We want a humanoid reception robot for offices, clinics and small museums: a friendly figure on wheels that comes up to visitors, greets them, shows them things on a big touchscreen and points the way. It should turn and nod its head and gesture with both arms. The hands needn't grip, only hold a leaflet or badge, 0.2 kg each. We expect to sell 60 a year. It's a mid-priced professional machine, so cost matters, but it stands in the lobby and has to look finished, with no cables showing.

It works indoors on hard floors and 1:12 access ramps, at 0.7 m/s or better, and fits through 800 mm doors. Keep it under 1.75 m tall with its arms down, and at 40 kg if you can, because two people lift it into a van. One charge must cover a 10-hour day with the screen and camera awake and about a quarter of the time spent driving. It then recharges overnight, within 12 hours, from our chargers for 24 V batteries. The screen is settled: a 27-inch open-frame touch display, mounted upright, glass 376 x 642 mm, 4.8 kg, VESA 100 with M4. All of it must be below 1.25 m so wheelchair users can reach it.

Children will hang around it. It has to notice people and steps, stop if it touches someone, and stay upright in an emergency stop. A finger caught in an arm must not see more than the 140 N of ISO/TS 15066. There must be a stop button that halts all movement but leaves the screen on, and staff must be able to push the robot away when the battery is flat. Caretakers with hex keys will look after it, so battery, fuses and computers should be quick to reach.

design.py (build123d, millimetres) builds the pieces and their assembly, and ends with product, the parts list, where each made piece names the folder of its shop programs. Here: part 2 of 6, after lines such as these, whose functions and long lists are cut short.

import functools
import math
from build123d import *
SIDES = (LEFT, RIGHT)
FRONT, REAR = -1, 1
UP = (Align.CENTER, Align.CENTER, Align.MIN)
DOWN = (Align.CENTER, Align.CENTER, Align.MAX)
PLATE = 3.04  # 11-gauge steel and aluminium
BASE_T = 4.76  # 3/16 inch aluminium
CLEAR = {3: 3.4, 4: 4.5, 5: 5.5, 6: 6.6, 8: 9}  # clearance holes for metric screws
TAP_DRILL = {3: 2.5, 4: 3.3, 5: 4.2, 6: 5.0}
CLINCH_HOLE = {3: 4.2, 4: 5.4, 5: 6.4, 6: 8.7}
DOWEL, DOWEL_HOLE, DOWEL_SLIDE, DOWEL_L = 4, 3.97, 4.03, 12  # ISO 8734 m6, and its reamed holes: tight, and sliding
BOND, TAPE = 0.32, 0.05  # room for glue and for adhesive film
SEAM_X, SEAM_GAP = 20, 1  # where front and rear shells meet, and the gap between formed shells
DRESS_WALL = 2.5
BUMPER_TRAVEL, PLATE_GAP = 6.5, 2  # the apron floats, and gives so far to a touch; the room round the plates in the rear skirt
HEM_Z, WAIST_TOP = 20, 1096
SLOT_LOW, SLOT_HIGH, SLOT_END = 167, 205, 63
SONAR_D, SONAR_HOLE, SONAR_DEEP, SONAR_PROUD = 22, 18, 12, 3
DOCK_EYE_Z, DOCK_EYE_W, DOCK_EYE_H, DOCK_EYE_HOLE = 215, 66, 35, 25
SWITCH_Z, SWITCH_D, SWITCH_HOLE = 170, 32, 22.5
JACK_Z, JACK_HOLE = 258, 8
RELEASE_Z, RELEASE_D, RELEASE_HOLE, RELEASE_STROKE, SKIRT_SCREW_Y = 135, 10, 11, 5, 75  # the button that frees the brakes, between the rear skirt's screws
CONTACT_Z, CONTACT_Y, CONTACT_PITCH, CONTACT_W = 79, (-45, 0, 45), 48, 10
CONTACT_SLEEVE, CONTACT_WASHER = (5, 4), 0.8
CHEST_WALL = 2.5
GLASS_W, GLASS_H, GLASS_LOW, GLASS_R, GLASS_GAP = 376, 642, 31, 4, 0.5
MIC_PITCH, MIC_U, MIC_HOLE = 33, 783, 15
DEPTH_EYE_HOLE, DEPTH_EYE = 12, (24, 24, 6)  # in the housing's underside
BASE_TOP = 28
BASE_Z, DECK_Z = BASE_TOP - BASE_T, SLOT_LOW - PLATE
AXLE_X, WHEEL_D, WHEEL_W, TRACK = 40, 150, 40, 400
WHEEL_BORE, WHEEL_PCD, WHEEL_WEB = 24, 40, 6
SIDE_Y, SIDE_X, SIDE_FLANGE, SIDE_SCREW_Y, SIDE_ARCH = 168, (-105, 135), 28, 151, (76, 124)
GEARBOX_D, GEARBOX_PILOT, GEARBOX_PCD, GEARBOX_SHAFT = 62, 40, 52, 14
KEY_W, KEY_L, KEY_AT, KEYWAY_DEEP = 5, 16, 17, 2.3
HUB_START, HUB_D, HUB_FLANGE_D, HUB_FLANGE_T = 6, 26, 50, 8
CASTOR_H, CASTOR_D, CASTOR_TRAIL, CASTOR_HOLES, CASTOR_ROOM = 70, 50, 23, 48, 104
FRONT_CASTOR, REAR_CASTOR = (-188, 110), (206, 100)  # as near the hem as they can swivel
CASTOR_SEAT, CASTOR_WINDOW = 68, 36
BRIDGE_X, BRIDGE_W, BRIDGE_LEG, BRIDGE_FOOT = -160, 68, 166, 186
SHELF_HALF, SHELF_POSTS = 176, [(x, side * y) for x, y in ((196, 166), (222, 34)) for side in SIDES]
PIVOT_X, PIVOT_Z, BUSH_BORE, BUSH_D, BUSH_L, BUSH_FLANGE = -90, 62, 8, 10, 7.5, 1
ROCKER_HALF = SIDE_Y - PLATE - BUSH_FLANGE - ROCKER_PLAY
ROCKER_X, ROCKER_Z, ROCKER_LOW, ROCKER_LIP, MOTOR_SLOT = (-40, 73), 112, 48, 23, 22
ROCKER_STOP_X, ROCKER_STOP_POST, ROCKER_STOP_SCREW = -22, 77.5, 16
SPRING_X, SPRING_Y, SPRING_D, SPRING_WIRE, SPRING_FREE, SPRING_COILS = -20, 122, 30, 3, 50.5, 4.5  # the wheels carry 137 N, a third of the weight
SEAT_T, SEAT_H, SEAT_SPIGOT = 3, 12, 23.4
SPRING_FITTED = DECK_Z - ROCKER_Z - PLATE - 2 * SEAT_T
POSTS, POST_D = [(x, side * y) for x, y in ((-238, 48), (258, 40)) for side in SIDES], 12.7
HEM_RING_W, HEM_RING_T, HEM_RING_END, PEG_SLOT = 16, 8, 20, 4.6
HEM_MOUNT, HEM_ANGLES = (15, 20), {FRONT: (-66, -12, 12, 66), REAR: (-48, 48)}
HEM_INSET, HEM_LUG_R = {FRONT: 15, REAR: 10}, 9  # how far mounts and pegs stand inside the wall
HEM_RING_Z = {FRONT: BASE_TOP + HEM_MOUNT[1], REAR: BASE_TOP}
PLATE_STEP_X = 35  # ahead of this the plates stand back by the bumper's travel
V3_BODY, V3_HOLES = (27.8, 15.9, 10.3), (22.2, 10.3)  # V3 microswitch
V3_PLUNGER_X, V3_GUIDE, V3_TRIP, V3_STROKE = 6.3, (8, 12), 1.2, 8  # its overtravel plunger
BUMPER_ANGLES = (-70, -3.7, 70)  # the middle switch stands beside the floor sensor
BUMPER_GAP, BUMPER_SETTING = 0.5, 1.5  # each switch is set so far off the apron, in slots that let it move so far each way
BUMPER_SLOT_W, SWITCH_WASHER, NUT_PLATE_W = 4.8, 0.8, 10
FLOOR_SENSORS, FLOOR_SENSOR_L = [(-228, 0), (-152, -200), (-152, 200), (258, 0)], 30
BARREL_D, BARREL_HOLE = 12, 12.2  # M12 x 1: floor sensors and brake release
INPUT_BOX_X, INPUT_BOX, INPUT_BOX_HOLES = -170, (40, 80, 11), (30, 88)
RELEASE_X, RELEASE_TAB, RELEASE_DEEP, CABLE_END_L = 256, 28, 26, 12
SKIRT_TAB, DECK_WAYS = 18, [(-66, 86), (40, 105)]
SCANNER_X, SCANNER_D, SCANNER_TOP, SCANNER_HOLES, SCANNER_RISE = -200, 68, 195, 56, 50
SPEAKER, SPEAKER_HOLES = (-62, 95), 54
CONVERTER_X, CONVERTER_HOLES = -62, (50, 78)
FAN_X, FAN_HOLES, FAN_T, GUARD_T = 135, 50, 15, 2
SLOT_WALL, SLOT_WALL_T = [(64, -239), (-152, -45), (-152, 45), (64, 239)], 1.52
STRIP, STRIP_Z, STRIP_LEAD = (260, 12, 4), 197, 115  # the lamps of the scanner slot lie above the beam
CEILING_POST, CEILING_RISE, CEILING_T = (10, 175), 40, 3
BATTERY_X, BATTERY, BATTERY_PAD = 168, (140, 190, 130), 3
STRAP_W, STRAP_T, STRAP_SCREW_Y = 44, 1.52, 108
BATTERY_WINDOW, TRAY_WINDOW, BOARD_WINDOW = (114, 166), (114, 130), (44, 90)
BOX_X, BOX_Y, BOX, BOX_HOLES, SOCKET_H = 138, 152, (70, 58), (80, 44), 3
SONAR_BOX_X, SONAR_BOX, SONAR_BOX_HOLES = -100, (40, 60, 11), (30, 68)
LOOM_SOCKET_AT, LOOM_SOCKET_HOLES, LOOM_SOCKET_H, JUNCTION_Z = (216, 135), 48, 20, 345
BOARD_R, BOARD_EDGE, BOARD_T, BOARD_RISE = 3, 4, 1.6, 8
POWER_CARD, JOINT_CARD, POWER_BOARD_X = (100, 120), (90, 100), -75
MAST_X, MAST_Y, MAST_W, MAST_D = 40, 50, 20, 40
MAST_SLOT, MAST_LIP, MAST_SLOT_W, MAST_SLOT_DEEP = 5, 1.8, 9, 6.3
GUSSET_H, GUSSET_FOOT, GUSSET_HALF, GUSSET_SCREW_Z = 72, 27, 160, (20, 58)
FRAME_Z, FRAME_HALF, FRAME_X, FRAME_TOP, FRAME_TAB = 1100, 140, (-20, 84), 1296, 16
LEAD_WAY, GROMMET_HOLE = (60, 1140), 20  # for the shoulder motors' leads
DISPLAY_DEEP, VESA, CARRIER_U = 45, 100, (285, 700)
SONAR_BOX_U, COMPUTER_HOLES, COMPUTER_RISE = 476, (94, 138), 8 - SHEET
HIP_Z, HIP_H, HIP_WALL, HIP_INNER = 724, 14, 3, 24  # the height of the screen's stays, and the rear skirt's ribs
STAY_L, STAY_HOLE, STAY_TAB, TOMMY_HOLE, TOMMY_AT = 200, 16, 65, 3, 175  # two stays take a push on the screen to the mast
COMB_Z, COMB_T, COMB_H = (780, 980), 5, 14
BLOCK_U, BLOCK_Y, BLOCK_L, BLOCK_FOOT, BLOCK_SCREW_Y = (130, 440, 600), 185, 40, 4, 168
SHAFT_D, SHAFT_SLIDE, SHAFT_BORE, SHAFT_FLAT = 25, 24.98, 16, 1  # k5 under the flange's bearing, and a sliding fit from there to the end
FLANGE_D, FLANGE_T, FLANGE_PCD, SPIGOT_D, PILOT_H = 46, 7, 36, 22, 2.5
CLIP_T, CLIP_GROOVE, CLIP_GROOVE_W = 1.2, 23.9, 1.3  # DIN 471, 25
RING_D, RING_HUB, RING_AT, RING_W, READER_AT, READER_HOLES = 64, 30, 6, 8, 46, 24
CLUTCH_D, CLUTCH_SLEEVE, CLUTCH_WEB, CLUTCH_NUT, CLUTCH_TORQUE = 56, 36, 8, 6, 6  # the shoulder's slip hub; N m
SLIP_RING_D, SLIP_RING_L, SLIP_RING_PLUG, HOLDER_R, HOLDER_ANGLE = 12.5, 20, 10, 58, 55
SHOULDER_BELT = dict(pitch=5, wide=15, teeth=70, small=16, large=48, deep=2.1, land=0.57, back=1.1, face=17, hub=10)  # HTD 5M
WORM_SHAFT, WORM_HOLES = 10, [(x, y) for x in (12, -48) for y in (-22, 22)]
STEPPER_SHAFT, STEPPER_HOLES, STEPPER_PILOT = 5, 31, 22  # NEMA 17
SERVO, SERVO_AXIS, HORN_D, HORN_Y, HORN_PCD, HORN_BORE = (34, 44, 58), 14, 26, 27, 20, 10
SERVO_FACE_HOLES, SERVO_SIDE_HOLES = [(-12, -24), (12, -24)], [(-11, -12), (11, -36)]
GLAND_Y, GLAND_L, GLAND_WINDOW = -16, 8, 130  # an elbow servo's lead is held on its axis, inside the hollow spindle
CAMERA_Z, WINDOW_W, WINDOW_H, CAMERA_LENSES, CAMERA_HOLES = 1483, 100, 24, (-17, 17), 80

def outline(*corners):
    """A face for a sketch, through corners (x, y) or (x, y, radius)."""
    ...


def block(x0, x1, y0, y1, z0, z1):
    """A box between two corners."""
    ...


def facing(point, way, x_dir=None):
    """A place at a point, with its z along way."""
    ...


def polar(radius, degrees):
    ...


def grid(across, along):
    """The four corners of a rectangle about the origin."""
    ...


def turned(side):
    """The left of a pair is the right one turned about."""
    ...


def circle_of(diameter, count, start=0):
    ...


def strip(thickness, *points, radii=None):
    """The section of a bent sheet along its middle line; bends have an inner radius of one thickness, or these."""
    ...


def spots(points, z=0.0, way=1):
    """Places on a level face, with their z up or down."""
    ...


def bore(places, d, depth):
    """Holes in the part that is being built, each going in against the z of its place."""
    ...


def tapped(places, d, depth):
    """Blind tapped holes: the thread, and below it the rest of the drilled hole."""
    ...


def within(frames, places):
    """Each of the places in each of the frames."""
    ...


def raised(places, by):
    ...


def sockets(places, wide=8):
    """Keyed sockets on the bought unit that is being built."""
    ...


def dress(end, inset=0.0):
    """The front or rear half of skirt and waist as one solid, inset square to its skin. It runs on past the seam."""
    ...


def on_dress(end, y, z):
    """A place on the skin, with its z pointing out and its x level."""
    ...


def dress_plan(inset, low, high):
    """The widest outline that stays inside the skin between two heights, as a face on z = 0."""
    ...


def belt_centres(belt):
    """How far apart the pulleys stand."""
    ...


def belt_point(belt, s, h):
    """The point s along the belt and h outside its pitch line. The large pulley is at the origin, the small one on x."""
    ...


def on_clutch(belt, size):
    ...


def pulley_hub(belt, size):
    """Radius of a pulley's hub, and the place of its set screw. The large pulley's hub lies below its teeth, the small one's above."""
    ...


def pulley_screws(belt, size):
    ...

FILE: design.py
def make_pulley(belt, size, shaft):
    count, pitch, face = belt[size], belt["pitch"], belt["face"]
    tips = count * pitch / (2 * math.pi) - belt["land"]
    centre = 0 if size == "large" else belt_centres(belt)
    seated = [belt_point(belt, k * pitch, 0) for k in range(belt["teeth"])]
    x, y = (min if size == "large" else max)(seated)
    first = math.degrees(math.atan2(y, x - centre))
    groove = [(-0.36, tips), (-0.22, tips - belt["deep"]), (0.22, tips - belt["deep"]), (0.36, tips)]
    hub, set_screw = pulley_hub(belt, size)
    with BuildPart() as part:
        with BuildSketch(Plane.XY.offset(-face / 2)):
            add(outline(*(polar(r, first + (k + u) * 360 / count) for k in range(count) for u, r in groove)))
        extrude(amount=face)
        with Locations((0, 0, math.copysign(face / 2 + 0.5, set_screw.position.Z))):  # one flange, on the hub's side: the two of a drive guide opposite edges of the belt
            Cylinder(tips + 0.5 * pitch + 0.5, 1)
        if on_clutch(belt, size):
            bore([Pos(0, 0, face), Pos(0, 0, -face) * Rot(180, 0, 0)], CLUTCH_D + 4, face - CLUTCH_WEB / 2)
            Cylinder(CLUTCH_SLEEVE / 2 + 0.03, face, mode=Mode.SUBTRACT)
        else:
            with Locations((0, 0, set_screw.position.Z)):
                Cylinder(hub, belt["hub"])
            Cylinder(shaft / 2, 60, mode=Mode.SUBTRACT)
            if shaft == WORM_SHAFT:  # D-shaped bore
                add(block(shaft / 2 - SHAFT_FLAT, shaft / 2, -shaft / 2, shaft / 2, -face / 2, face / 2 + 1 + belt["hub"]))
            bore(pulley_screws(belt, size), 4 if shaft > 6 else 3, hub)
    return part.part


@functools.cache
def make_slip_hub():
    """A disc spring under a ring nut squeezes the pulley's web between two linings."""
    hub, top, web, lining = pulley_hub(SHOULDER_BELT, "large")[0], SHOULDER_BELT["face"] / 2, CLUTCH_WEB / 2, CLUTCH_D / 2
    nut, sleeve, shaft = -top - 1 - CLUTCH_NUT, CLUTCH_SLEEVE / 2, SHAFT_D / 2
    with BuildPart() as part:
        with BuildSketch(Plane.XZ):
            add(outline(
                (shaft + 0.5, top), (lining, top), (lining, web), (sleeve, web), (sleeve, -web), (lining, -web), (lining, -web - 3), (lining - 4, -top - 1), (lining - 4, nut),
                (hub, nut), (hub, nut - SHOULDER_BELT["hub"]), (shaft, nut - SHOULDER_BELT["hub"]), (shaft, top - 0.5),
            ))
        revolve()
        bore(pulley_screws(SHOULDER_BELT, "large"), 4, hub)
    return part.part


@functools.cache
def make_slip_ring_rotor():
    """Its rubber sleeve is pushed into the shaft's end."""
    with BuildPart() as part:
        Cylinder(SHAFT_BORE / 2 + 0.02, SLIP_RING_PLUG, align=DOWN)
        chamfer(part.edges().sort_by(Axis.Z)[0], 0.8)
        Cylinder(3, 1 + SLIP_RING_L - 2, align=UP)
    return part.part


@functools.cache
def make_slip_ring_stator():
    with BuildPart() as part:
        with Locations((0, 0, 1)):
            Cylinder(SLIP_RING_D / 2, SLIP_RING_L, align=UP)
            Cylinder(3.05, SLIP_RING_L - 1.9, align=UP, mode=Mode.SUBTRACT)
    return part.part


@functools.cache
def make_encoder_ring():
    """Its hub seats on the circlip, and is bonded to the shaft."""
    with BuildPart() as part:
        Cylinder(RING_D / 2, RING_W)
        Cylinder(RING_HUB / 2, RING_W / 2 + RING_AT - PILOT_H - CLIP_T, align=UP)
        Cylinder(SHAFT_D / 2 + 0.01, 2 * RING_W, mode=Mode.SUBTRACT)
    return part.part


READER_SCREWS = spots([(READER_AT, side * READER_HOLES / 2) for side in SIDES])


@functools.cache
def make_encoder_reader():
    with BuildPart() as part:
        add(block(RING_D / 2 + 0.5, READER_AT + 6, -17, 17, 0, 11))
        fillet(part.edges().filter_by(Axis.Z), 2)
        bore(raised(READER_SCREWS, 11), CLEAR[3], 11)
    return part.part


@functools.cache
def make_worm_case():
    with BuildPart() as part:
        add(block(-60, 22, -29, 29, -40, 0))
        fillet(part.edges().filter_by(Axis.Z), 5)
        with Locations(facing((-60, 0, -20), (-1, 0, 0))):  # motor
            Cylinder(19, 58, align=UP)
            Cylinder(7, 61, align=UP)
        Cylinder(8, 1.5, align=UP)
        bore([Pos(0, 0, 2)], WORM_SHAFT + 0.1, 36)
        bore(spots(WORM_HOLES), 5, 9)
    return part.part


def flat_shaft(d, inside, out, flat, flat_long):
    """A motor's shaft along z, with a flat that faces x."""
    with BuildPart() as part:
        with Locations((0, 0, -inside)):
            Cylinder(d / 2, inside + out, align=UP)
        chamfer(part.edges().sort_by(Axis.Z)[-1], 0.4)
        with Locations((d - flat, 0, out)):
            Box(d, d, flat_long, align=DOWN, mode=Mode.SUBTRACT)
    return part.part


def make_worm_shaft():
    return flat_shaft(WORM_SHAFT, 33.9, 35, SHAFT_FLAT, 31)


def make_stepper_case():
    with BuildPart() as part:
        Box(42.3, 42.3, 40, align=DOWN)
        chamfer(part.edges().filter_by(Axis.Z), 4.5)
        Cylinder(STEPPER_PILOT / 2, 2, align=UP)
        add(block(21, 27, -8, 8, -39, -30))  # socket
        bore([Pos(0, 0, 2)], STEPPER_SHAFT + 0.1, 38)
        bore(spots(grid(STEPPER_HOLES, STEPPER_HOLES)), 3, 4.5)
    return part.part


def make_stepper_shaft():
    return flat_shaft(STEPPER_SHAFT, 35.9, 24, SHAFT_FLAT / 2, 18)


def across_y(points, y):
    """Places at points (x, z) on two faces that look along y, away from each other."""
    return [facing((x, side * y, z), (0, side, 0), (1, 0, 0)) for side in SIDES for x, z in points]


def across_x(points, x):
    """Places at points (y, z) on two faces that look along x, away from each other."""
    return [facing((end * x, end * y, z), (end, 0, 0), (0, 1, 0)) for end in SIDES for y, z in points]


SERVO_FACE, SERVO_SIDE = across_y(SERVO_FACE_HOLES, SERVO[1] / 2), across_x(SERVO_SIDE_HOLES, SERVO[0] / 2)
HORN_HOLES = circle_of(HORN_PCD, 4, 45)
HORN = across_y(HORN_HOLES, HORN_Y)


def servo_case():
    with BuildPart() as part:
        with Locations((0, 0, SERVO_AXIS)):
            Box(*SERVO, align=DOWN)
        fillet(part.edges().filter_by(Axis.Y), 2.5)
        Cylinder(7.05, SERVO[1], rotation=(90, 0, 0), mode=Mode.SUBTRACT)
        bore(SERVO_FACE + SERVO_SIDE, 3, 7)
    return part.part


def make_servo_case():
    with BuildPart() as part:
        add(servo_case())
        sockets([Pos(0, 0, SERVO_AXIS)], 10)
    return part.part


GLAND = facing((0, GLAND_Y, 0), (0, 1, 0), (0, 0, 1))


@functools.cache
def make_elbow_servo_case():
    with BuildPart() as part:
        add(servo_case())
        with Locations(GLAND):  # the lead's gland, on a finger that reaches through the spindle
            Cylinder(3.5, GLAND_L, align=UP)
            Box(8, 4, GLAND_L / 2, align=(Align.MAX, Align.CENTER, Align.MIN))
    return part.part


@functools.cache
def make_servo_horn():
    """Horn and idler on their hollow spindle."""
    with BuildPart() as part:
        Cylinder(7, 2 * HORN_Y, rotation=(90, 0, 0))
        with Locations(*across_y([(0, 0)], HORN_Y)):
            Cylinder(HORN_D / 2, HORN_Y - SERVO[1] / 2 - 0.1, align=DOWN)
        Cylinder(HORN_BORE / 2, 2 * HORN_Y, rotation=(90, 0, 0), mode=Mode.SUBTRACT)
        bore(HORN, 3, 4.4)
    return part.part


@functools.cache
def make_elbow_servo_horn():
    with BuildPart() as part:
        add(make_servo_horn())
        with BuildSketch(Plane(GLAND).offset(-0.5)):  # window for the gland's finger
            Circle(8)
            add(outline((0, 0), polar(30, 180 - GLAND_WINDOW), polar(30, GLAND_WINDOW - 180)), mode=Mode.SUBTRACT)
        extrude(amount=GLAND_L / 2 + 1, mode=Mode.SUBTRACT)
    return part.part


GEARBOX_SCREWS = spots(circle_of(GEARBOX_PCD, 4, 45))
GEARBOX_OUT = TRACK / 2 - ROCKER_HALF + PLATE + 2  # shaft beyond the gearbox's face
WHEEL_MOTOR_SOCKET = facing((0, 0, -110), (1, 0, 0)) * Pos(0, 0, 30)
BRAKE_LEVER, BRAKE_LEVER_T = Pos(70, 0, -134), 6


@functools.cache
def make_wheel_motor():
    with BuildPart() as part:
        Cylinder(GEARBOX_D / 2, 62, align=DOWN)
        with BuildSketch(Plane.XY.offset(-62)):  # motor
            RectangleRounded(60, 60, 8)
        extrude(amount=-64)
        with Locations((0, 0, -126)):  # brake and encoder
            Cylinder(24, 26, align=DOWN)
        with Locations(BRAKE_LEVER * Pos(5, 0)):  # the brake's release lever points to the rear
            Box(75, 10, BRAKE_LEVER_T, align=(Align.MAX, Align.CENTER, Align.MAX))
        bore([BRAKE_LEVER], 4, BRAKE_LEVER_T)
        sockets([WHEEL_MOTOR_SOCKET])
        Cylinder(GEARBOX_PILOT / 2, PLATE, align=UP)
        bore([Pos(0, 0, PLATE)], GEARBOX_SHAFT + 0.1, 43)
        bore(GEARBOX_SCREWS, 5, 10)
    return part.part


@functools.cache
def make_cable_end():
    """The brake cable's sheath ends in one of these, and its wire in the other."""
    with BuildPart() as part:
        with BuildSketch():
            RegularPolygon(3.5, 6, major_radius=False)
        extrude(amount=4)
        Cylinder(3, CABLE_END_L, align=UP)
        Cylinder(2, BRAKE_LEVER_T, align=DOWN)
    return part.part


def key_shape(grow=0.0):
    """The parallel key, DIN 6885 A 5 x 5, where it lies in the gearbox's shaft."""
    with BuildPart() as part:
        with BuildSketch(Plane((GEARBOX_SHAFT / 2 - 3, 0, HUB_START + KEY_AT), (0, 0, 1), (1, 0, 0))):
            SlotOverall(KEY_L + grow, KEY_W)
        extrude(amount=KEY_W)
    return part.part


@functools.cache
def make_wheel_shaft():
    with BuildPart() as part:
        with Locations((0, 0, GEARBOX_OUT)):
            Cylinder(GEARBOX_SHAFT / 2, GEARBOX_OUT + 39.8, align=DOWN)
        chamfer(part.edges().sort_by(Axis.Z)[-1], 0.5)
        with Locations((0, 0, PLATE + 0.2)):  # collar that the hub seats on
            Cylinder(GEARBOX_SHAFT / 2 + 3, HUB_START - PLATE - 0.2, align=UP)
        add(key_shape(), mode=Mode.SUBTRACT)
        bore([Pos(0, 0, GEARBOX_OUT)], 5, 14)
    return part.part


def make_key():
    return key_shape()


WHEEL_SCREWS = spots(circle_of(WHEEL_PCD, 4, 45), WHEEL_WEB / 2)


@functools.cache
def make_wheel():
    with BuildPart() as part:
        Cylinder(WHEEL_D / 2, WHEEL_W)
        fillet(part.edges().filter_by(GeomType.CIRCLE), 8)
        bore([*spots([(0, 0)], WHEEL_W / 2), *spots([(0, 0)], -WHEEL_W / 2, -1)], WHEEL_D - 40, (WHEEL_W - WHEEL_WEB) / 2)
        Cylinder(WHEEL_BORE / 2, WHEEL_W, mode=Mode.SUBTRACT)
        bore(WHEEL_SCREWS, CLEAR[5], WHEEL_WEB)
        bore(spots(circle_of(82, 6), WHEEL_WEB / 2), 20, WHEEL_WEB)
    return part.part


CASTOR_SCREWS = spots(grid(CASTOR_HOLES, CASTOR_HOLES), -2, -1)
CASTOR_AXLE = Location((CASTOR_TRAIL, 0, CASTOR_D / 2 - CASTOR_H), (90, 0, 0))


@functools.cache
def make_castor_plate():
    with BuildPart() as part:
        Box(60, 60, 2, align=DOWN)
        fillet(part.edges().filter_by(Axis.Z), 5)
        Cylinder(18, 5.6, align=DOWN)  # upper race
        Cylinder(4, 12.2, align=DOWN)  # king pin
        with Locations((0, 0, -12.2)):
            Cylinder(5.8, 1.8, align=DOWN)
        bore(CASTOR_SCREWS, 6.2, 2)
    return part.part


@functools.cache
def make_castor_fork():
    with BuildPart() as part:
        with BuildSketch(Plane.XZ):
            add(outline((-20, -10), (20, -10), (CASTOR_TRAIL + 9, CASTOR_D / 2 - CASTOR_H - 8, 7), (CASTOR_TRAIL - 7, CASTOR_D / 2 - CASTOR_H - 8, 7), (-20, -17)))
        extrude(amount=14.5, both=True)
        add(block(-30, 50, -12.5, 12.5, -12, -70), mode=Mode.SUBTRACT)
        with Locations((0, 0, -10)):  # lower race
            Cylinder(20, 4.3, align=UP)
        Cylinder(4.1, 30, mode=Mode.SUBTRACT)
        with Locations(CASTOR_AXLE):
            Cylinder(3, 36)
    return part.part


@functools.cache
def make_castor_wheel():
    with BuildPart() as part:
        with Locations(CASTOR_AXLE):
            Cylinder(CASTOR_D / 2, 20)
        fillet(part.edges().filter_by(GeomType.CIRCLE), 3)
        with Locations(CASTOR_AXLE):
            Cylinder(7.5, 24.6)
            Cylinder(3.1, 30, mode=Mode.SUBTRACT)
    return part.part


@functools.cache
def make_bush(long):
    with BuildPart() as part:
        Cylinder(BUSH_D / 2 + 0.03, long, align=UP)  # sold oversize for an H7 hole
        Cylinder(7.5, BUSH_FLANGE, align=UP)
        Cylinder(BUSH_BORE / 2 + 0.03, long, align=UP, mode=Mode.SUBTRACT)
    return part.part


# ---------------------------------------------------------------- Sensors, supply and computers

SCANNER_SCREWS = spots(grid(SCANNER_HOLES, SCANNER_HOLES), 3)


def make_scanner():
    high = SCANNER_TOP - CASTOR_H - PLATE - SCANNER_RISE
    with BuildPart() as part:
        Cylinder(SCANNER_D / 2, high, align=UP)
        fillet(part.edges().sort_by(Axis.Z)[-1], 5)
        with BuildSketch():
            RectangleRounded(SCANNER_D + 2, SCANNER_D + 2, 6)
        extrude(amount=3)
        with BuildSketch(Plane.XY.offset(high - 20)):  # window
            Circle(SCANNER_D / 2)
            Circle(SCANNER_D / 2 - 1, mode=Mode.SUBTRACT)
        extrude(amount=9, mode=Mode.SUBTRACT)
        bore(SCANNER_SCREWS, CLEAR[3], 3)
    return part.part


def flanged_box(holes, size, fins=0, plugs=()):
    """A finned case on a flange 2 thick, with four screw holes."""
    with BuildPart() as part:
        with BuildSketch():
            RectangleRounded(max(holes[0] + 8, size[0]), max(holes[1] + 8, size[1]), 2)
        extrude(amount=2)
        Box(*size, align=UP)
        if fins:
            with Locations((0, 0, size[2])), GridLocations(size[0] / (fins + 1), 1, fins, 1):
                Box(size[0] / (fins + 1) / 2, size[1], 5, align=DOWN, mode=Mode.SUBTRACT)
        bore(spots(grid(*holes), 2), CLEAR[3], 2)
        sockets(plugs)
    return part.part


def socket_row(size, way, z, *names):
    """Named places, 10 apart, along the side of a case that looks one way."""
    middle = facing((way[0] * size[0] / 2, way[1] * size[1] / 2, z), (*way, 0), (abs(way[1]), abs(way[0]), 0))
    return {name: middle * Pos(10 * k - 5 * (len(names) - 1), 0) for k, name in enumerate(names)}


CONVERTER_BOX = (64, 68, 28)
DRIVER_SOCKETS = socket_row(BOX, (-1, 0), 19, "supply", "enable", "left motor", "right motor") | socket_row(BOX, (0, 1), 19, "bus")
NAVIGATION_SOCKETS = (
    socket_row(BOX, (-1, 0), 19, "power board", "skirt sonars", "scanner", "supply") | socket_row(BOX, (1, 0), 19, "dock")
    | socket_row(BOX, (0, -1), 19, "screen sonars", "network", "bus") | socket_row(BOX, (0, 1), 19, "right lamp", "left lamp")
)
CONVERTER_SOCKETS = socket_row(CONVERTER_BOX, (-1, 0), 16, "supply", "main computer", "display", "navigation computer") | socket_row(CONVERTER_BOX, (0, 1), 16, "fan")
SONAR_SOCKETS = socket_row(SONAR_BOX, (-1, 0), 6.5, 0, 1, "bus out", 2, 3) | socket_row(SONAR_BOX, (1, 0), 6.5, *range(4, 8), "bus")
INPUT_SOCKETS = (
    socket_row(INPUT_BOX, (-1, 0), 6.5, "front bumper", "front floor")
    | socket_row(INPUT_BOX, (1, 0), 6.5, "left bumper", "left floor", "rear floor", "bus", "release", "right floor", "right bumper")
)


def make_wheel_driver():
    return flanged_box(BOX_HOLES, (*BOX, 30), 7, DRIVER_SOCKETS.values())


def make_navigation_computer():
    return flanged_box(BOX_HOLES, (*BOX, 34), 9, NAVIGATION_SOCKETS.values())


def make_converter():
    return flanged_box(CONVERTER_HOLES, CONVERTER_BOX, 8, CONVERTER_SOCKETS.values())


@functools.cache
def make_sonar_controller():
    return flanged_box(SONAR_BOX_HOLES, SONAR_BOX, 0, SONAR_SOCKETS.values())


def make_input_module():
    return flanged_box(INPUT_BOX_HOLES, INPUT_BOX, 0, INPUT_SOCKETS.values())


V3_SCREWS = spots([(end * V3_HOLES[0] / 2, -end * V3_HOLES[1] / 2) for end in SIDES], V3_BODY[2])
V3_TIP = facing((V3_PLUNGER_X, V3_BODY[1] / 2 + V3_GUIDE[1] + V3_STROKE, V3_BODY[2] / 2), (0, 1, 0))


@functools.cache
def make_bumper_switch():
    with BuildPart() as part:
        Box(*V3_BODY, align=UP)
        fillet(part.edges().filter_by(Axis.Z), 1)
        with Locations(V3_TIP * Pos(0, 0, -V3_STROKE)):  # the plunger and its guide
            Cylinder(2.5, V3_STROKE, align=UP)
            Cylinder(V3_GUIDE[0] / 2, V3_GUIDE[1], align=DOWN)
        fillet(part.edges().sort_by(Axis.Y)[-1], 2)
        bore(V3_SCREWS, 3.1, V3_BODY[2])
    return part.part


HEM_MOUNT_HOLES = [Pos(0, 0, HEM_MOUNT[1]), Rot(180, 0, 0)]


@functools.cache
def make_hem_mount():
    with BuildPart() as part:
        Cylinder(HEM_MOUNT[0] / 2, HEM_MOUNT[1], align=UP)
        bore(HEM_MOUNT_HOLES, 4, 4)
    return part.part


def make_depth_sensor():
    with BuildPart() as part:
        Box(*DEPTH_EYE, align=DOWN)
        Cylinder(DEPTH_EYE_HOLE / 2 - 0.1, CHEST_WALL, align=UP)  # its window lies flush
    return part.part


def make_loom_socket():
    with BuildPart() as part:
        with BuildSketch():
            RectangleRounded(LOOM_SOCKET_HOLES + 8, 14, 3)
        extrude(amount=2)
        Box(38, 14, LOOM_SOCKET_H + 6, align=UP)
        with Locations((0, 0, LOOM_SOCKET_H)):  # the mouth, with its key
            Box(35, 11, 6, align=UP, mode=Mode.SUBTRACT)
            with Locations((12, 5)):
                Box(3, 3, 6, align=UP)
        bore(spots([(end * LOOM_SOCKET_HOLES / 2, 0) for end in SIDES], 2), CLEAR[3], 2)
    return part.part


def make_junction_block():
    with BuildPart() as part:
        Box(30, 24, 16, align=UP)
        fillet(part.edges().filter_by(Axis.Z), 3)
    return part.part


@functools.cache
def make_slot_lamp():
    with BuildPart() as part:
        Box(*STRIP, align=UP)
        fillet(part.faces().sort_by(Axis.Z)[-1].edges().filter_by(Axis.X), 2)
    return part.part


@functools.cache
def make_ring_terminal():
    with BuildPart() as part:
        with BuildSketch():
            Circle(3.5)
            Rectangle(4, 12, align=(Align.CENTER, Align.MIN))
            Circle(1.6, mode=Mode.SUBTRACT)
        extrude(amount=CONTACT_WASHER)
    return part.part


COMPUTER_SOCKETS = {  # their mouths, along the lower and the upper edge
    name: Pos(end * (COMPUTER_HOLES[0] / 2 + 3), pitch * ((len(names) - 1) / 2 - k), COMPUTER_RISE + BOARD_T + 3.5) * turned(end)
    for end, pitch, names in zip(SIDES, (20, 17), (("left speaker", "supply", "network", "right speaker"), ("joint board", "microphones", "video", "touch", "camera")))
    for k, name in enumerate(names)
}


def make_main_computer():
    with BuildPart() as part:
        with BuildSketch(Plane.XY.offset(COMPUTER_RISE)):
            RectangleRounded(COMPUTER_HOLES[0] + 8, COMPUTER_HOLES[1] + 8, 3)
        extrude(amount=BOARD_T)
        with Locations((0, 0, COMPUTER_RISE + BOARD_T)):
            with GridLocations(1, 5, 1, 10):  # heat sink
                Box(50, 2.5, 9, align=UP)
            Box(50, 48, 3, align=UP)
        with Locations(*COMPUTER_SOCKETS.values()):
            Box(12, 14, 7, align=(Align.MAX, Align.CENTER, Align.CENTER))
        bore(spots(grid(*COMPUTER_HOLES), COMPUTER_RISE + BOARD_T), 3.2, BOARD_T)
    return part.part


BATTERY_SOCKETS = {"power": facing((-BATTERY[0] / 2, -8, 34), (-1, 0, 0), (0, 1, 0)), "control": facing((48, BATTERY[1] / 2, 50), (0, 1, 0))}


def make_battery():
    with BuildPart() as part:
        Box(*BATTERY, align=UP)
        fillet(part.edges(), 4)
        sockets(BATTERY_SOCKETS.values(), 20)
    return part.part


@functools.cache
def make_speaker():
    with BuildPart() as part:
        with BuildSketch():
            RectangleRounded(SPEAKER_HOLES + 10, SPEAKER_HOLES + 10, 5)
        extrude(amount=2)
        Cone(30, 19, 18, align=UP)
        Cylinder(20, 30, align=UP)  # magnet
        Cone(27, 9, 12, align=UP, mode=Mode.SUBTRACT)
        bore(spots(grid(SPEAKER_HOLES, SPEAKER_HOLES), 2), CLEAR[3], 2)
    return part.part


def make_fan():
    with BuildPart() as part:
        with BuildSketch():
            RectangleRounded(60, 60, 4)
            Circle(28.5, mode=Mode.SUBTRACT)
            Circle(13)
            with PolarLocations(20.5, 7):
                Rectangle(17, 5)
        extrude(amount=FAN_T)
        bore(spots(grid(FAN_HOLES, FAN_HOLES), FAN_T), CLEAR[3], FAN_T)
    return part.part


def make_fan_guard():
    with BuildPart() as part:
        with BuildSketch():
            RectangleRounded(60, 60, 4)
            for radius in (28, 21, 14):
                Circle(radius, mode=Mode.SUBTRACT)
                Circle(radius - 5)
            with PolarLocations(15, 4, 45):
                Rectangle(28, 2)
        extrude(amount=GUARD_T)
        bore(spots(grid(FAN_HOLES, FAN_HOLES), GUARD_T), CLEAR[3], GUARD_T)
    return part.part


def make_grommet():
    with BuildPart() as part:
        Cylinder(GROMMET_HOLE / 2, PLATE, align=DOWN)
        with Locations((0, 0, 1), (0, 0, -PLATE - 1)):  # lips
            Cylinder(GROMMET_HOLE / 2 + 1.5, 2)
        Cylinder(GROMMET_HOLE / 2 - 3, 20, mode=Mode.SUBTRACT)
    return part.part


def plug_in(head_d, head_h, body_d, deep, edge):
    """A round fitting that goes into a panel from outside; its head stands on z = 0."""
    with BuildPart() as part:
        Cylinder(head_d / 2, head_h, align=UP)
        fillet(part.edges().sort_by(Axis.Z)[-1], edge)
        Cylinder(body_d / 2, deep, align=DOWN)
    return part.part


@functools.cache
def make_sonar():
    with BuildPart() as part:
        add(plug_in(SONAR_D, SONAR_PROUD, SONAR_HOLE, SONAR_DEEP, 1.5))
        with Locations((0, 0, -DRESS_WALL - 0.4)):  # lip behind the wall
            Cone(SONAR_HOLE / 2, SONAR_HOLE / 2 + 0.75, 3, align=DOWN)
        bore([Pos(0, 0, SONAR_PROUD)], 14, 0.5)  # the transducer's face in its sleeve
    return part.part


@functools.cache
def make_floor_sensor():
    return plug_in(15, 2, BARREL_D, FLOOR_SENSOR_L, 0.5)


def make_brake_release():
    """It stands on a tab of the deck, and the rear skirt slides on over its button."""
    skin = round(on_dress(REAR, 0, RELEASE_Z).position.X) - RELEASE_X
    with BuildPart() as part:
        add(plug_in(RELEASE_D, skin + RELEASE_STROKE, BARREL_D, RELEASE_DEEP, 1.5))
        Cylinder(8, skin - 2 * RELEASE_STROKE, align=UP)  # latch and switch
    return part.part


def make_jack():
    with BuildPart() as part:
        add(plug_in(10, 2, JACK_HOLE, 13, 0.5))
        bore([Pos(0, 0, 2)], 5.7, 10)
        with Locations((0, 0, -8)):
            Cylinder(1.05, 8, align=UP)
    return part.part


def make_main_switch():
    with BuildPart() as part:
        add(plug_in(SWITCH_D, 3, 22, 32, 1.5))
        Cylinder(8, 5, align=UP)
    return part.part


def make_stop_button():
    with BuildPart() as part:
        add(plug_in(29.5, 5, 22, 42, 1))
        Cylinder(9, 9, align=UP)
        with Locations((0, 0, 8)):  # mushroom
            Cylinder(16, 9, align=UP)
        fillet(part.edges().sort_by(Axis.Z)[-1], 6)
    return part.part


def make_dock_eye():
    with BuildPart() as part:
        with BuildSketch():
            RectangleRounded(DOCK_EYE_W, DOCK_EYE_H, 2)
        extrude(amount=2.5)
        Cylinder(DOCK_EYE_HOLE / 2, 16, align=DOWN)
    return part.part


GLASS_U = GLASS_LOW + GLASS_H / 2
DISPLAY_HOLES = [(y, GLASS_U + u) for y, u in grid(VESA, VESA)] + [(side * VESA, GLASS_LOW + GLASS_H - 30) for side in SIDES]  # VESA 100, and two at the top
DISPLAY_SCREWS = [facing((DISPLAY_DEEP, y, u), (1, 0, 0)) for y, u in DISPLAY_HOLES]
BEZEL_SCREWS = [facing((DISPLAY_DEEP, side * BLOCK_SCREW_Y, u), (1, 0, 0)) for side in SIDES for u in BLOCK_U]  # along its edges, for the chest front
DISPLAY_SOCKETS = {name: Pos(DISPLAY_DEEP, 26 * k, GLASS_U) for k, name in enumerate(("video", "touch", "display"), -1)}  # the last is the supply; their mouths look up


def make_display():
    with BuildPart() as part:
        with BuildSketch(Plane.YZ):  # cover glass
            with Locations((0, GLASS_U)):
                RectangleRounded(GLASS_W, GLASS_H, GLASS_R)
        extrude(amount=CHEST_WALL + 0.1)
        add(block(CHEST_WALL + 0.1, DISPLAY_DEEP, -180, 180, GLASS_LOW + 6, GLASS_LOW + GLASS_H - 4))
        bore(DISPLAY_SCREWS + BEZEL_SCREWS, 4, 10)
        with Locations(*DISPLAY_SOCKETS.values()):
            Box(11, 12, 12, align=(Align.MIN, Align.CENTER, Align.MAX))
    return part.part


def make_microphones():
    with BuildPart() as part:
        Box(4 * MIC_PITCH, 22, BOARD_T, align=DOWN)
        with GridLocations(MIC_PITCH, 1, 4, 1):
            Cylinder(MIC_HOLE / 2 - 0.1, CHEST_WALL + 0.2, align=UP)
    return part.part


def make_antenna():
    with BuildPart() as part:
        Box(80, 15, 0.8, align=UP)
    return part.part


def make_camera():
    with BuildPart() as part:
        Box(CAMERA_HOLES + 10, 18, BOARD_T, align=DOWN)
        with Locations(*[(x, 0) for x in CAMERA_LENSES]):
            Box(15, 15, 5, align=UP)
            Cylinder(5, 10.5, align=UP)
        Cylinder(2.5, 10.5, align=UP)  # infrared lamp
        bore(spots([(side * CAMERA_HOLES / 2, 0) for side in SIDES]), CLEAR[3], BOARD_T)
    return part.part


# ---------------------------------------------------------------- Chassis


def pair(x, y):
    return [(x, side * y) for side in SIDES]


def about(centres, points):
    return [(cx + x, cy + y) for cx, cy in centres for x, y in points]

@functools.cache
def hem_fixings(end):
    """Where the front hem ring stands on its rubber mounts, and where the rear one slides onto two pegs."""
    rim = dress_plan(DRESS_WALL + HEM_INSET[end], HEM_Z, HEM_RING_Z[end] + HEM_RING_T).outer_wire()
    far = [rim.closest_points(Vertex(SEAM_X + end * x, y, 0))[0] for x, y in (polar(600, angle) for angle in HEM_ANGLES[end])]
    return [(round(p.X, 1), round(p.Y, 1)) for p in far]


def bumper_switch(angle):
    """On the base plate. With the apron on, it is set from below to a feeler gauge between its plunger and the wall."""
    ray = Axis((SEAM_X, 0, BASE_TOP + V3_BODY[2] / 2), (*polar(FRONT, -angle), 0))
    point, normal = max(dress(FRONT, DRESS_WALL).find_intersection_points(ray), key=lambda hit: hit[0].dot(ray.direction))
    return facing((point.X, point.Y, BASE_TOP), (0, 0, 1), (normal.Y, -normal.X, 0)) * Pos(-V3_PLUNGER_X, -V3_TIP.position.Y - BUMPER_GAP)


BUMPER_SWITCHES = [bumper_switch(angle) for angle in BUMPER_ANGLES]
BUMPER_SLOTS = raised(within(BUMPER_SWITCHES, V3_SCREWS), -V3_BODY[2] - BASE_TOP)
INPUT_BOX_SCREWS = about([(INPUT_BOX_X, 0)], grid(*INPUT_BOX_HOLES))
SIDE_FOOT = [(x, SIDE_SCREW_Y) for x in (-70, -15, 108)]
SIDE_SCREWS = [(x, side * y) for side in SIDES for x, y in SIDE_FOOT]
GUSSET_SCREW_X = MAST_D / 2 + GUSSET_FOOT - 10
BRIDGE_SCREWS = about(pair(BRIDGE_X, BRIDGE_FOOT - 7), [(-18, 0), (18, 0)])
SPEAKER_SCREWS = about(pair(*SPEAKER), grid(SPEAKER_HOLES, SPEAKER_HOLES))
CONVERTER_SCREWS = about([(CONVERTER_X, 0)], grid(*CONVERTER_HOLES))
FAN_SCREWS = about([(FAN_X, 0)], grid(FAN_HOLES, FAN_HOLES))


def plate_plan(top):
    """The outline of base plate or deck. In front its edge stops the apron."""
    behind_step = outline((PLATE_STEP_X, -300), (400, -300), (400, 300), (PLATE_STEP_X, 300))
    return dress_plan(DRESS_WALL + BUMPER_TRAVEL, HEM_Z, top) + (dress_plan(DRESS_WALL + PLATE_GAP, HEM_Z, top) & behind_step)


def make_base_plate():
    with BuildPart() as plate:
        with BuildSketch():
            add(plate_plan(BASE_TOP))
            with Locations(*pair(AXLE_X, TRACK / 2 + 50)):  # open to the edge: a wheel draws off sideways
                RectangleRounded(WHEEL_D - 6, WHEEL_W + 110, 6, mode=Mode.SUBTRACT)
            with Locations(*pair(*FRONT_CASTOR), *pair(*REAR_CASTOR)):
                Circle(CASTOR_ROOM / 2, mode=Mode.SUBTRACT)
            with Locations(*pair(*SPEAKER), (FAN_X, 0)):  # sound and air
                with GridLocations(9, 1, 5, 1):
                    SlotOverall(42, 5, rotation=90, mode=Mode.SUBTRACT)
            with Locations(*BUMPER_SLOTS):  # along the plungers
                SlotCenterToCenter(2 * BUMPER_SETTING, BUMPER_SLOT_W, rotation=90, mode=Mode.SUBTRACT)
        extrude(amount=BASE_T)
        bore(spots(BRIDGE_SCREWS, BASE_T), 4, BASE_T)
        bore(spots([(ROCKER_STOP_X, 0)], BASE_T), CLEAR[6], BASE_T)
        bore(spots(SPEAKER_SCREWS + CONVERTER_SCREWS + FAN_SCREWS + INPUT_BOX_SCREWS, BASE_T), 3, BASE_T)
        bore(spots(FLOOR_SENSORS, BASE_T), BARREL_HOLE, BASE_T)
        bore(spots(SIDE_SCREWS + POSTS + SHELF_POSTS, BASE_T), CLEAR[5], BASE_T)
        bore(spots(hem_fixings(FRONT), BASE_T), CLEAR[4], BASE_T)
        bore(spots(hem_fixings(REAR), BASE_T), DOWEL_HOLE, BASE_T)
    return plate.part


@functools.cache
def make_switch_nut_plate():
    """It lies across a bumper switch, and takes both of its screws."""
    holes = [tuple(place.position)[:2] for place in V3_SCREWS]
    with BuildPart() as plate:
        with BuildSketch():
            SlotCenterPoint((0, 0), holes[0], NUT_PLATE_W)
        extrude(amount=BASE_T)
        bore(spots(holes, BASE_T), 3, BASE_T)
    return plate.part


def hem_ring(end):
    with BuildPart() as ring:
        with BuildSketch():
            add(dress_plan(DRESS_WALL + BOND, HEM_Z, HEM_RING_Z[end] + HEM_RING_T))
            add(dress_plan(DRESS_WALL + HEM_RING_W, HEM_Z, HEM_RING_Z[end] + HEM_RING_T), mode=Mode.SUBTRACT)
            with Locations((SEAM_X + end * (HEM_RING_END + 200), 0)):
                Rectangle(400, 600, mode=Mode.INTERSECT)
        extrude(amount=HEM_RING_T)
    return ring.part


def make_front_hem_ring():
    with BuildPart() as ring:
        add(hem_ring(FRONT))
        with Locations(*hem_fixings(FRONT)):  # lugs for the rubber mounts
            Cylinder(HEM_LUG_R, HEM_RING_T, align=UP)
        with Locations(*POSTS, *FLOOR_SENSORS):  # it clears these over the whole travel
            Cylinder(POST_D / 2 + BUMPER_TRAVEL + 1.5, HEM_RING_T, align=UP, mode=Mode.SUBTRACT)
        bore(spots(hem_fixings(FRONT), HEM_RING_T), CLEAR[4], HEM_RING_T)
    return ring.part


def make_rear_hem_ring():
    half = PEG_SLOT / 2
    with BuildPart() as ring:
        add(hem_ring(REAR))
        with BuildSketch(), Locations(*hem_fixings(REAR)):  # slots with a flared mouth
            add(outline((half + 1, -half, 2), (half + 1, half, 2), (-2, half), (-20, half + 6), (-20, -half - 6), (-2, -half)))
        extrude(amount=HEM_RING_T, mode=Mode.SUBTRACT)
    return ring.part


@functools.cache
def make_side_frame_right():
    wall, low, high, inner = SIDE_Y - PLATE / 2, BASE_TOP + PLATE / 2, DECK_Z - PLATE / 2, SIDE_Y - SIDE_FLANGE
    with BuildPart() as frame:
        with BuildSketch(Plane.YZ.offset(SIDE_X[0])):
            add(strip(PLATE, (inner, low), (wall, low), (wall, high), (inner, high)))
        extrude(amount=SIDE_X[1] - SIDE_X[0])
        with BuildSketch(Plane.XZ):  # the wheel's hub rises and falls in the arch
            with Locations((AXLE_X, 0)):
                SlotOverall(2 * SIDE_ARCH[1], SIDE_ARCH[0], rotation=90)
            with Locations((-55, 115)):
                Circle(25)
        extrude(amount=-SIDE_Y, mode=Mode.SUBTRACT)
        bore([facing((PIVOT_X, SIDE_Y, PIVOT_Z), (0, 1, 0))], BUSH_D, PLATE)
        bore(spots(SIDE_FOOT, BASE_TOP + PLATE) + spots([(MAST_X + end * GUSSET_SCREW_X, SIDE_SCREW_Y) for end in SIDES], DECK_Z), CLINCH_HOLE[5], PLATE)
    return frame.part


def make_side_frame_left():
    with BuildPart() as frame:
        add(make_side_frame_right())
        mirror(about=Plane.XZ, mode=Mode.REPLACE)
    return frame.part


HUB_FACE = TRACK / 2 - WHEEL_WEB / 2 - ROCKER_HALF + PLATE - HUB_START  # that the wheel bears on
HUB_L = HUB_FACE + WHEEL_WEB - 0.5
HUB_SCREWS = spots(circle_of(WHEEL_PCD, 4, 45), HUB_FACE)


@functools.cache
def make_wheel_hub():
    shaft, nose, back = GEARBOX_SHAFT / 2, WHEEL_BORE / 2 - 0.03, HUB_FACE - HUB_FLANGE_T
    with BuildPart() as hub:
        with BuildSketch(Plane.XZ):
            add(outline((shaft, 0), (HUB_D / 2, 0), (HUB_D / 2, back), (HUB_FLANGE_D / 2, back), (HUB_FLANGE_D / 2, HUB_FACE), (nose, HUB_FACE), (nose, HUB_L - 0.5), (nose - 0.5, HUB_L), (shaft, HUB_L)))
        revolve()
        chamfer(hub.edges().group_by(Axis.Z)[0].sort_by(SortBy.RADIUS)[0], 0.5)
        add(block(0, shaft + KEYWAY_DEEP, -KEY_W / 2, KEY_W / 2, 0, HUB_L), mode=Mode.SUBTRACT)  # keyway, DIN 6885
        bore(HUB_SCREWS, 5, HUB_FLANGE_T)
    return hub.part


def both_sides(*right):
    """A face for a sketch, from the corners of its half on +y."""
    return outline(*right, *((x, -y, *radius) for x, y, *radius in right[::-1]))


def make_castor_bridge():
    """Its legs stand behind the castors, where the skirt is wider."""
    top, foot, leg, bend = CASTOR_H + PLATE / 2, BASE_TOP + PLATE / 2, BRIDGE_LEG + PLATE / 2, BRIDGE_LEG - 2 * PLATE
    (x, y), seat, shelf = FRONT_CASTOR, CASTOR_SEAT / 2, SCANNER_HOLES / 2 + 10
    with BuildPart() as bridge:
        with BuildSketch(Plane.YZ.offset(BRIDGE_X)):
            add(strip(PLATE, (-BRIDGE_FOOT, foot), (-leg, foot), (-leg, top), (leg, top), (leg, foot), (BRIDGE_FOOT, foot)))
        extrude(amount=BRIDGE_W / 2, both=True)
        with BuildSketch(Plane.XY.offset(CASTOR_H)):  # seats for the castors, and shelf for the scanner
            add(both_sides((BRIDGE_X, bend), (BRIDGE_X - BRIDGE_W / 2, bend), (x - seat, y + seat, 8), (x - seat, shelf), (SCANNER_X - shelf, shelf, 8)))
        extrude(amount=PLATE)
        with BuildSketch(Plane.XY.offset(CASTOR_H)):
            add(both_sides((BRIDGE_X + BRIDGE_W / 2, y + seat), (x + seat, y - seat, 20)))
            with Locations(*pair(x, y), (SCANNER_X, 0)):
                Circle(CASTOR_WINDOW / 2)
        extrude(amount=PLATE, mode=Mode.SUBTRACT)
        bore(spots(about(pair(*FRONT_CASTOR), grid(CASTOR_HOLES, CASTOR_HOLES)), CASTOR_H + PLATE), CLINCH_HOLE[6], PLATE)
        bore(spots(about([(SCANNER_X, 0)], grid(SCANNER_HOLES, SCANNER_HOLES)), CASTOR_H + PLATE), 3, PLATE)
        bore(spots(BRIDGE_SCREWS, BASE_TOP + PLATE), CLEAR[4], PLATE)
    return bridge.part


def make_castor_shelf():
    (x, y), seat = REAR_CASTOR, CASTOR_SEAT / 2
    with BuildPart() as shelf:
        with BuildSketch():
            add(both_sides((x - seat, SHELF_HALF, 12), (x, SHELF_HALF, 12), (x + seat, y + seat, 12)))
            with Locations(*pair(x, y), (x, 0)):
                Circle(CASTOR_WINDOW / 2, mode=Mode.SUBTRACT)
        extrude(amount=PLATE)
        bore(spots(about(pair(*REAR_CASTOR), grid(CASTOR_HOLES, CASTOR_HOLES)), PLATE), CLINCH_HOLE[6], PLATE)
        bore(spots(SHELF_POSTS, PLATE), CLEAR[5], PLATE)
    return shelf.part


PIVOTS = across_y([(PIVOT_X, PIVOT_Z)], ROCKER_HALF)
MOTORS = across_y([(AXLE_X, WHEEL_D / 2)], ROCKER_HALF - PLATE)


def make_rocker():
    """A trailing beam that carries both wheel drives. The castors are fixed, and the springs press the wheels down."""
    web, wall, (front, rear), nose = ROCKER_Z + PLATE / 2, ROCKER_HALF - PLATE / 2, ROCKER_X, PIVOT_X - 13
    lip, bend = ROCKER_Z + PLATE - ROCKER_LIP, 1.5 * PLATE
    with BuildPart() as rocker:
        with BuildSketch(Plane.YZ):
            add(strip(PLATE, (-wall, ROCKER_LOW), (-wall, web), (wall, web), (wall, ROCKER_LOW)))
        extrude(amount=120, both=True)
        with BuildSketch(Plane.XZ):  # the cheeks; a motor's shaft goes up the slot
            add(outline((front, ROCKER_Z + 5), (front, ROCKER_Z - 8), (nose, PIVOT_Z + 10, 8), (nose, ROCKER_LOW, 8), (rear, ROCKER_LOW, 8), (rear, ROCKER_Z + 5)))
            with Locations((AXLE_X, WHEEL_D / 2)):
                Circle(GEARBOX_PILOT / 2 + 0.15, mode=Mode.SUBTRACT)
                Rectangle(MOTOR_SLOT, WHEEL_D, align=(Align.CENTER, Align.MAX), mode=Mode.SUBTRACT)
        extrude(amount=ROCKER_HALF, both=True, mode=Mode.INTERSECT)
        with BuildSketch(Plane.XZ):  # lips in front and behind
            add(strip(PLATE, (front - bend, lip), (front - bend, web), (rear + bend, web), (rear + bend, lip)))
        extrude(amount=ROCKER_HALF - 12, both=True)
        with BuildSketch(Plane.XY.offset(ROCKER_Z)):
            with Locations(*pair(32, 76)):  # windows for the motors' leads
                RectangleRounded(56, 124, 12)
            with Locations((ROCKER_STOP_X, 0)):
                SlotOverall(20, 9.5)
        extrude(amount=PLATE, mode=Mode.SUBTRACT)
        bore(raised(within(MOTORS, GEARBOX_SCREWS), PLATE), CLEAR[5], PLATE)
        bore(PIVOTS, 6, PLATE)
        bore(spots(pair(SPRING_X, SPRING_Y), ROCKER_Z + PLATE), 3, PLATE)
    return rocker.part


@functools.cache
def make_spring_seat():
    spigot = SEAT_SPIGOT / 2
    with BuildPart() as seat:
        with BuildSketch(Plane.XZ):
            add(outline((CLEAR[3] / 2, 0), (SPRING_D / 2, 0), (SPRING_D / 2, SEAT_T), (spigot, SEAT_T), (spigot, SEAT_H - 1), (spigot - 1, SEAT_H), (CLEAR[3] / 2, SEAT_H)))
        revolve()
    return seat.part


def make_rocker_spring():
    with BuildPart() as spring:
        Cylinder(SPRING_D / 2, SPRING_FITTED, align=UP)
        Cylinder(SPRING_D / 2 - SPRING_WIRE, SPRING_FITTED, align=UP, mode=Mode.SUBTRACT)
    return spring.part


POST_L, POST_THREAD = DECK_Z - BASE_TOP, 13


def post(long, thread):
    with BuildPart() as part:
        Cylinder(POST_D / 2, long, align=UP)
        chamfer(part.edges().filter_by(GeomType.CIRCLE), 0.5)
        tapped([Pos(0, 0, long), Rot(180, 0, 0)], thread, POST_THREAD)
    return part.part


@functools.cache
def make_deck_post():
    return post(POST_L, 5)


@functools.cache
def make_ceiling_post():
    return post(CEILING_RISE, 5)


@functools.cache
def make_shelf_post():
    return post(CASTOR_H - BASE_TOP, 5)


def make_rocker_stop():
    return post(ROCKER_STOP_POST, 6)


MAST_SCREWS = about(pair(MAST_X, MAST_Y), [(-MAST_D / 4, 0), (MAST_D / 4, 0)])
GUSSET_SCREWS = about(pair(MAST_X, SIDE_SCREW_Y), [(-GUSSET_SCREW_X, 0), (GUSSET_SCREW_X, 0)])
STRAP_SCREWS = about(pair(BATTERY_X, STRAP_SCREW_Y), [(-12, 0), (12, 0)])
BOX_SCREWS = about(pair(BOX_X, BOX_Y), grid(*BOX_HOLES))
SONAR_BOX_SCREWS = about([(SONAR_BOX_X, 0)], grid(*SONAR_BOX_HOLES))
LOOM_SOCKET_SCREWS = about([LOOM_SOCKET_AT], [(end * LOOM_SOCKET_HOLES / 2, 0) for end in SIDES])
SKIRT_SCREWS = [on_dress(REAR, side * SKIRT_SCREW_Y, RELEASE_Z) * Pos(0, 0, 0.05) * Rot(-1, 0, 0) for side in SIDES]  # the tabs lean in with the skirt above them
SKIRT_TABS = raised(SKIRT_SCREWS, -DRESS_WALL - 0.45)
RELEASE = facing((RELEASE_X, 0, RELEASE_Z), (1, 0, 0), (0, 1, 0))


def card_holes(card):
    return grid(*(size - 2 * BOARD_EDGE for size in card))


POWER_BOARD_SCREWS = about([(POWER_BOARD_X, 0)], card_holes(POWER_CARD))


def slot_wall_tabs():
    """A frame at the foot of each tab of the slot wall, with its y pointing behind the wall."""
    frames = []
    for a, b in zip(SLOT_WALL, SLOT_WALL[1:]):
        along = Vector(*a) - Vector(*b)
        frames.append(facing((Vector(*a) + Vector(*b)) / 2, (0, 0, 1), along))
    return frames


SLOT_WALL_SCREWS = [tuple((frame * Pos(0, 11)).position)[:2] for frame in slot_wall_tabs()]
SLOT_LAMPS = [  # on the wall's two wings, with x toward the rear
    facing((frame * Pos(0, -SLOT_WALL_T / 2, STRIP_Z - SLOT_LOW)).position, -Plane(frame).y_dir, Plane(frame).x_dir * -side) for side, frame in zip(SIDES, slot_wall_tabs()[::2])
]


def make_deck():
    tabs = within([Pos(0, 0, -DECK_Z)], SKIRT_TABS)
    with BuildPart() as deck:
        with BuildSketch():
            add(plate_plan(SLOT_LOW + 1))
            with Locations((SCANNER_X, 0)):
                Circle(SCANNER_D / 2 + 2, mode=Mode.SUBTRACT)
            with Locations((290, 0)):  # room for the main switch and the charging leads
                RectangleRounded(88, 52, 8, mode=Mode.SUBTRACT)
            with Locations((MAST_X, 0), *(point for way in DECK_WAYS for point in pair(*way))):  # cables and air
                RectangleRounded(28, 44, 10, mode=Mode.SUBTRACT)
            for x, size in ((BATTERY_X, BATTERY_WINDOW), (POWER_BOARD_X + BOARD_WINDOW[0] / 2, BOARD_WINDOW)):  # air for battery and power board
                with Locations((x, 0)):
                    RectangleRounded(*size, 10, mode=Mode.SUBTRACT)
        extrude(amount=PLATE)
        for tab in tabs:  # bent down behind the rear skirt, for its two screws
            out = Plane(tab).z_dir
            side_view, lean = Plane((tab.position.X, tab.position.Y, 0), (out.X, out.Y, 0), (out.Y, -out.X, 0)), out.Z / math.hypot(out.X, out.Y)
            line = [(-PLATE / 2 * math.hypot(1, lean) - (z - tab.position.Z) * lean, z) for z in (tab.position.Z - SKIRT_TAB / 2, PLATE / 2)]
            with Locations(side_view.location):  # relief
                Box(32, 3 * PLATE, SKIRT_TAB + 2 * PLATE, mode=Mode.SUBTRACT)
            with BuildSketch(side_view):
                add(strip(PLATE, *line, (-20, PLATE / 2)))
            extrude(amount=SKIRT_TAB / 2, both=True)
        with BuildSketch(Plane.XZ):  # tab for the brake release
            wall = RELEASE_X - PLATE / 2
            add(strip(PLATE, (wall - 16, PLATE / 2), (wall, PLATE / 2), (wall, RELEASE_Z - DECK_Z - RELEASE_TAB / 2)))
        extrude(amount=RELEASE_TAB / 2, both=True)
        bore([Pos(0, 0, -DECK_Z) * RELEASE], BARREL_HOLE, PLATE)
        bore(tabs, CLINCH_HOLE[5], PLATE)
        bore(spots(POSTS + MAST_SCREWS + GUSSET_SCREWS + pair(*CEILING_POST), PLATE), CLEAR[5], PLATE)
        bore(spots(STRAP_SCREWS, PLATE), CLINCH_HOLE[4], PLATE)
        bore(spots(BOX_SCREWS + SONAR_BOX_SCREWS + LOOM_SOCKET_SCREWS + POWER_BOARD_SCREWS + SLOT_WALL_SCREWS + pair(SPRING_X, SPRING_Y), PLATE), 3, PLATE)
    return deck.part


def make_slot_wall():
    t, tab = SLOT_WALL_T, 24
    with BuildPart() as wall:
        with BuildSketch():
            add(strip(t, *SLOT_WALL, radii=(6, 6)))
        extrude(amount=CEILING_RISE - 0.3)
        for frame in slot_wall_tabs():
            with Locations(frame):  # relief
                Box(tab + 4, 2 * t, 3 * t, align=UP, mode=Mode.SUBTRACT)
            with BuildSketch(Plane(frame * Location(Plane.YZ))):
                add(strip(t, (0, 4 * t), (0, t / 2), (18, t / 2)))
            extrude(amount=tab / 2, both=True)
        bore(spots(SLOT_WALL_SCREWS, t), CLEAR[3], t)
        bore(within(SLOT_LAMPS, [Pos(STRIP_LEAD, 0)]), 8, t)  # for the lamps' plugs
    return wall.part


def make_slot_ceiling():
    low = SLOT_LOW + CEILING_RISE
    with BuildPart() as ceiling:
        with BuildSketch():
            add(dress_plan(DRESS_WALL + BOND, low, low + CEILING_T))
            add(outline((-300, -300), (72, -300), (72, -205), (-135, -45, 20), (-135, 45, 20), (72, 205), (72, 300), (-300, 300)), mode=Mode.INTERSECT)
        extrude(amount=CEILING_T)
        bore(spots(pair(*CEILING_POST), CEILING_T), CLEAR[5], CEILING_T)
    return ceiling.part


def make_battery_tray():
    t, lip = STRAP_T, BATTERY[0] / 2 + 0.5 + STRAP_T / 2
    with BuildPart() as tray:
        with BuildSketch(Plane.XZ):
            add(strip(t, (-lip, 20), (-lip, t / 2), (lip, t / 2), (lip, 20)))
        extrude(amount=BATTERY[1] / 2 - 15, both=True)
        with BuildSketch():  # ears under the strap
            RectangleRounded(STRAP_W, 2 * STRAP_SCREW_Y + 16, 4)
        extrude(amount=t)
        with BuildSketch():  # air
            RectangleRounded(*TRAY_WINDOW, 10)
        extrude(amount=t, mode=Mode.SUBTRACT)
        bore(spots(about([(-BATTERY_X, 0)], STRAP_SCREWS), t), CLEAR[4], t)
    return tray.part


def make_battery_strap():
    t, leg, end = STRAP_T, BATTERY[1] / 2 + 0.5 + STRAP_T / 2, STRAP_SCREW_Y + 8
    top = BATTERY[2] + BATTERY_PAD + t / 2
    with BuildPart() as strap:
        with BuildSketch(Plane.YZ):
            add(strip(t, (-end, t / 2), (-leg, t / 2), (-leg, top), (leg, top), (leg, t / 2), (end, t / 2)))
        extrude(amount=STRAP_W / 2, both=True)
        with Locations((0, -50, top + t / 2)):  # buckle
            Box(36, 50, 8, align=UP)
        bore(spots(about([(-BATTERY_X, 0)], STRAP_SCREWS), t), CLEAR[4], t)
    return strap.part


def make_battery_pad():
    with BuildPart() as pad:
        with BuildSketch():
            RectangleRounded(STRAP_W, BATTERY[1] - 20, 4)
        extrude(amount=BATTERY_PAD + 1)  # squeezed by a quarter; stuck only to the strap's longer end, so that the buckle can part
    return pad.part


@functools.cache
def make_contact():
    with BuildPart() as contact:
        with BuildSketch():
            SlotOverall(CONTACT_PITCH + 14, CONTACT_W, rotation=90)
        extrude(amount=PLATE)
        with Locations(*spots(pair(0, CONTACT_PITCH / 2), PLATE)):
            CounterSinkHole(CLEAR[3] / 2, 3.4, counter_sink_angle=90)
    return contact.part


def bare_board(card):
    with BuildPart() as board:
        with BuildSketch():
            RectangleRounded(*card, BOARD_R)
        extrude(amount=BOARD_T)
        bore(spots(card_holes(card), BOARD_T), 3.2, BOARD_T)
    return board.part


def make_power_board():
    return bare_board(POWER_CARD)


def make_joint_board():
    return bare_board(JOINT_CARD)


# ---------------------------------------------------------------- Mast and chest frame

MAST_L, MAST_THREAD = FRAME_Z - SLOT_LOW, 15
MAST_CORES = [(-MAST_D / 4, 0), (MAST_D / 4, 0)]


def mast_outline():
    """The corners of a 20 x 40 profile with six slots."""
    mouth, wide = MAST_SLOT / 2, MAST_SLOT_W / 2
    half = [(mouth, 0), (mouth, MAST_LIP), (wide, MAST_LIP), (wide, MAST_SLOT_DEEP - 2), (wide - 2, MAST_SLOT_DEEP)]
    slot = [(-u, v) for u, v in half] + half[::-1]
    x, y = MAST_D / 2, MAST_W / 2
    one_side = [(-x + 1, -y), *((c + u, v - y) for c, _ in MAST_CORES for u, v in slot), (x - 1, -y), (x, 1 - y), *((x - v, u) for u, v in slot), (x, y - 1)]
    return one_side + [(-u, -v) for u, v in one_side]


MAST_VOID = [(-3.5, -6), (3.5, -6), (3.5, 6), (-3.5, 6)]
MAST_ENDS = spots(MAST_CORES, MAST_L) + spots(MAST_CORES, 0, -1)
MAST_CROSS_HOLE = facing((MAST_D / 2, 0, HIP_Z - SLOT_LOW), (1, 0, 0))
MAST_FRONT, MAST_REAR = MAST_X - MAST_D / 2, MAST_X + MAST_D / 2


@functools.cache
def make_mast_post():
    with BuildPart() as post:
        with BuildSketch():
            add(outline(*mast_outline()))
            add(outline(*MAST_VOID), mode=Mode.SUBTRACT)
            with Locations(*MAST_CORES):
                Circle(TAP_DRILL[5] / 2, mode=Mode.SUBTRACT)
        extrude(amount=MAST_L)
        bore(MAST_ENDS, 5, MAST_THREAD)
        bore([MAST_CROSS_HOLE], CLEAR[5], MAST_D)
    return post.part


TOMMY = facing((POST_D / 2, 0, TOMMY_AT), (1, 0, 0))


@functools.cache
def make_screen_stay():
    with BuildPart() as stay:
        add(post(STAY_L, 5))
        bore([TOMMY], TOMMY_HOLE + 0.2, POST_D)  # for a tommy bar
    return stay.part


COMB_SCREWS = [facing((MAST_FRONT - COMB_T, side * MAST_Y, 0), (-1, 0, 0), (0, 0, 1)) for side in SIDES]
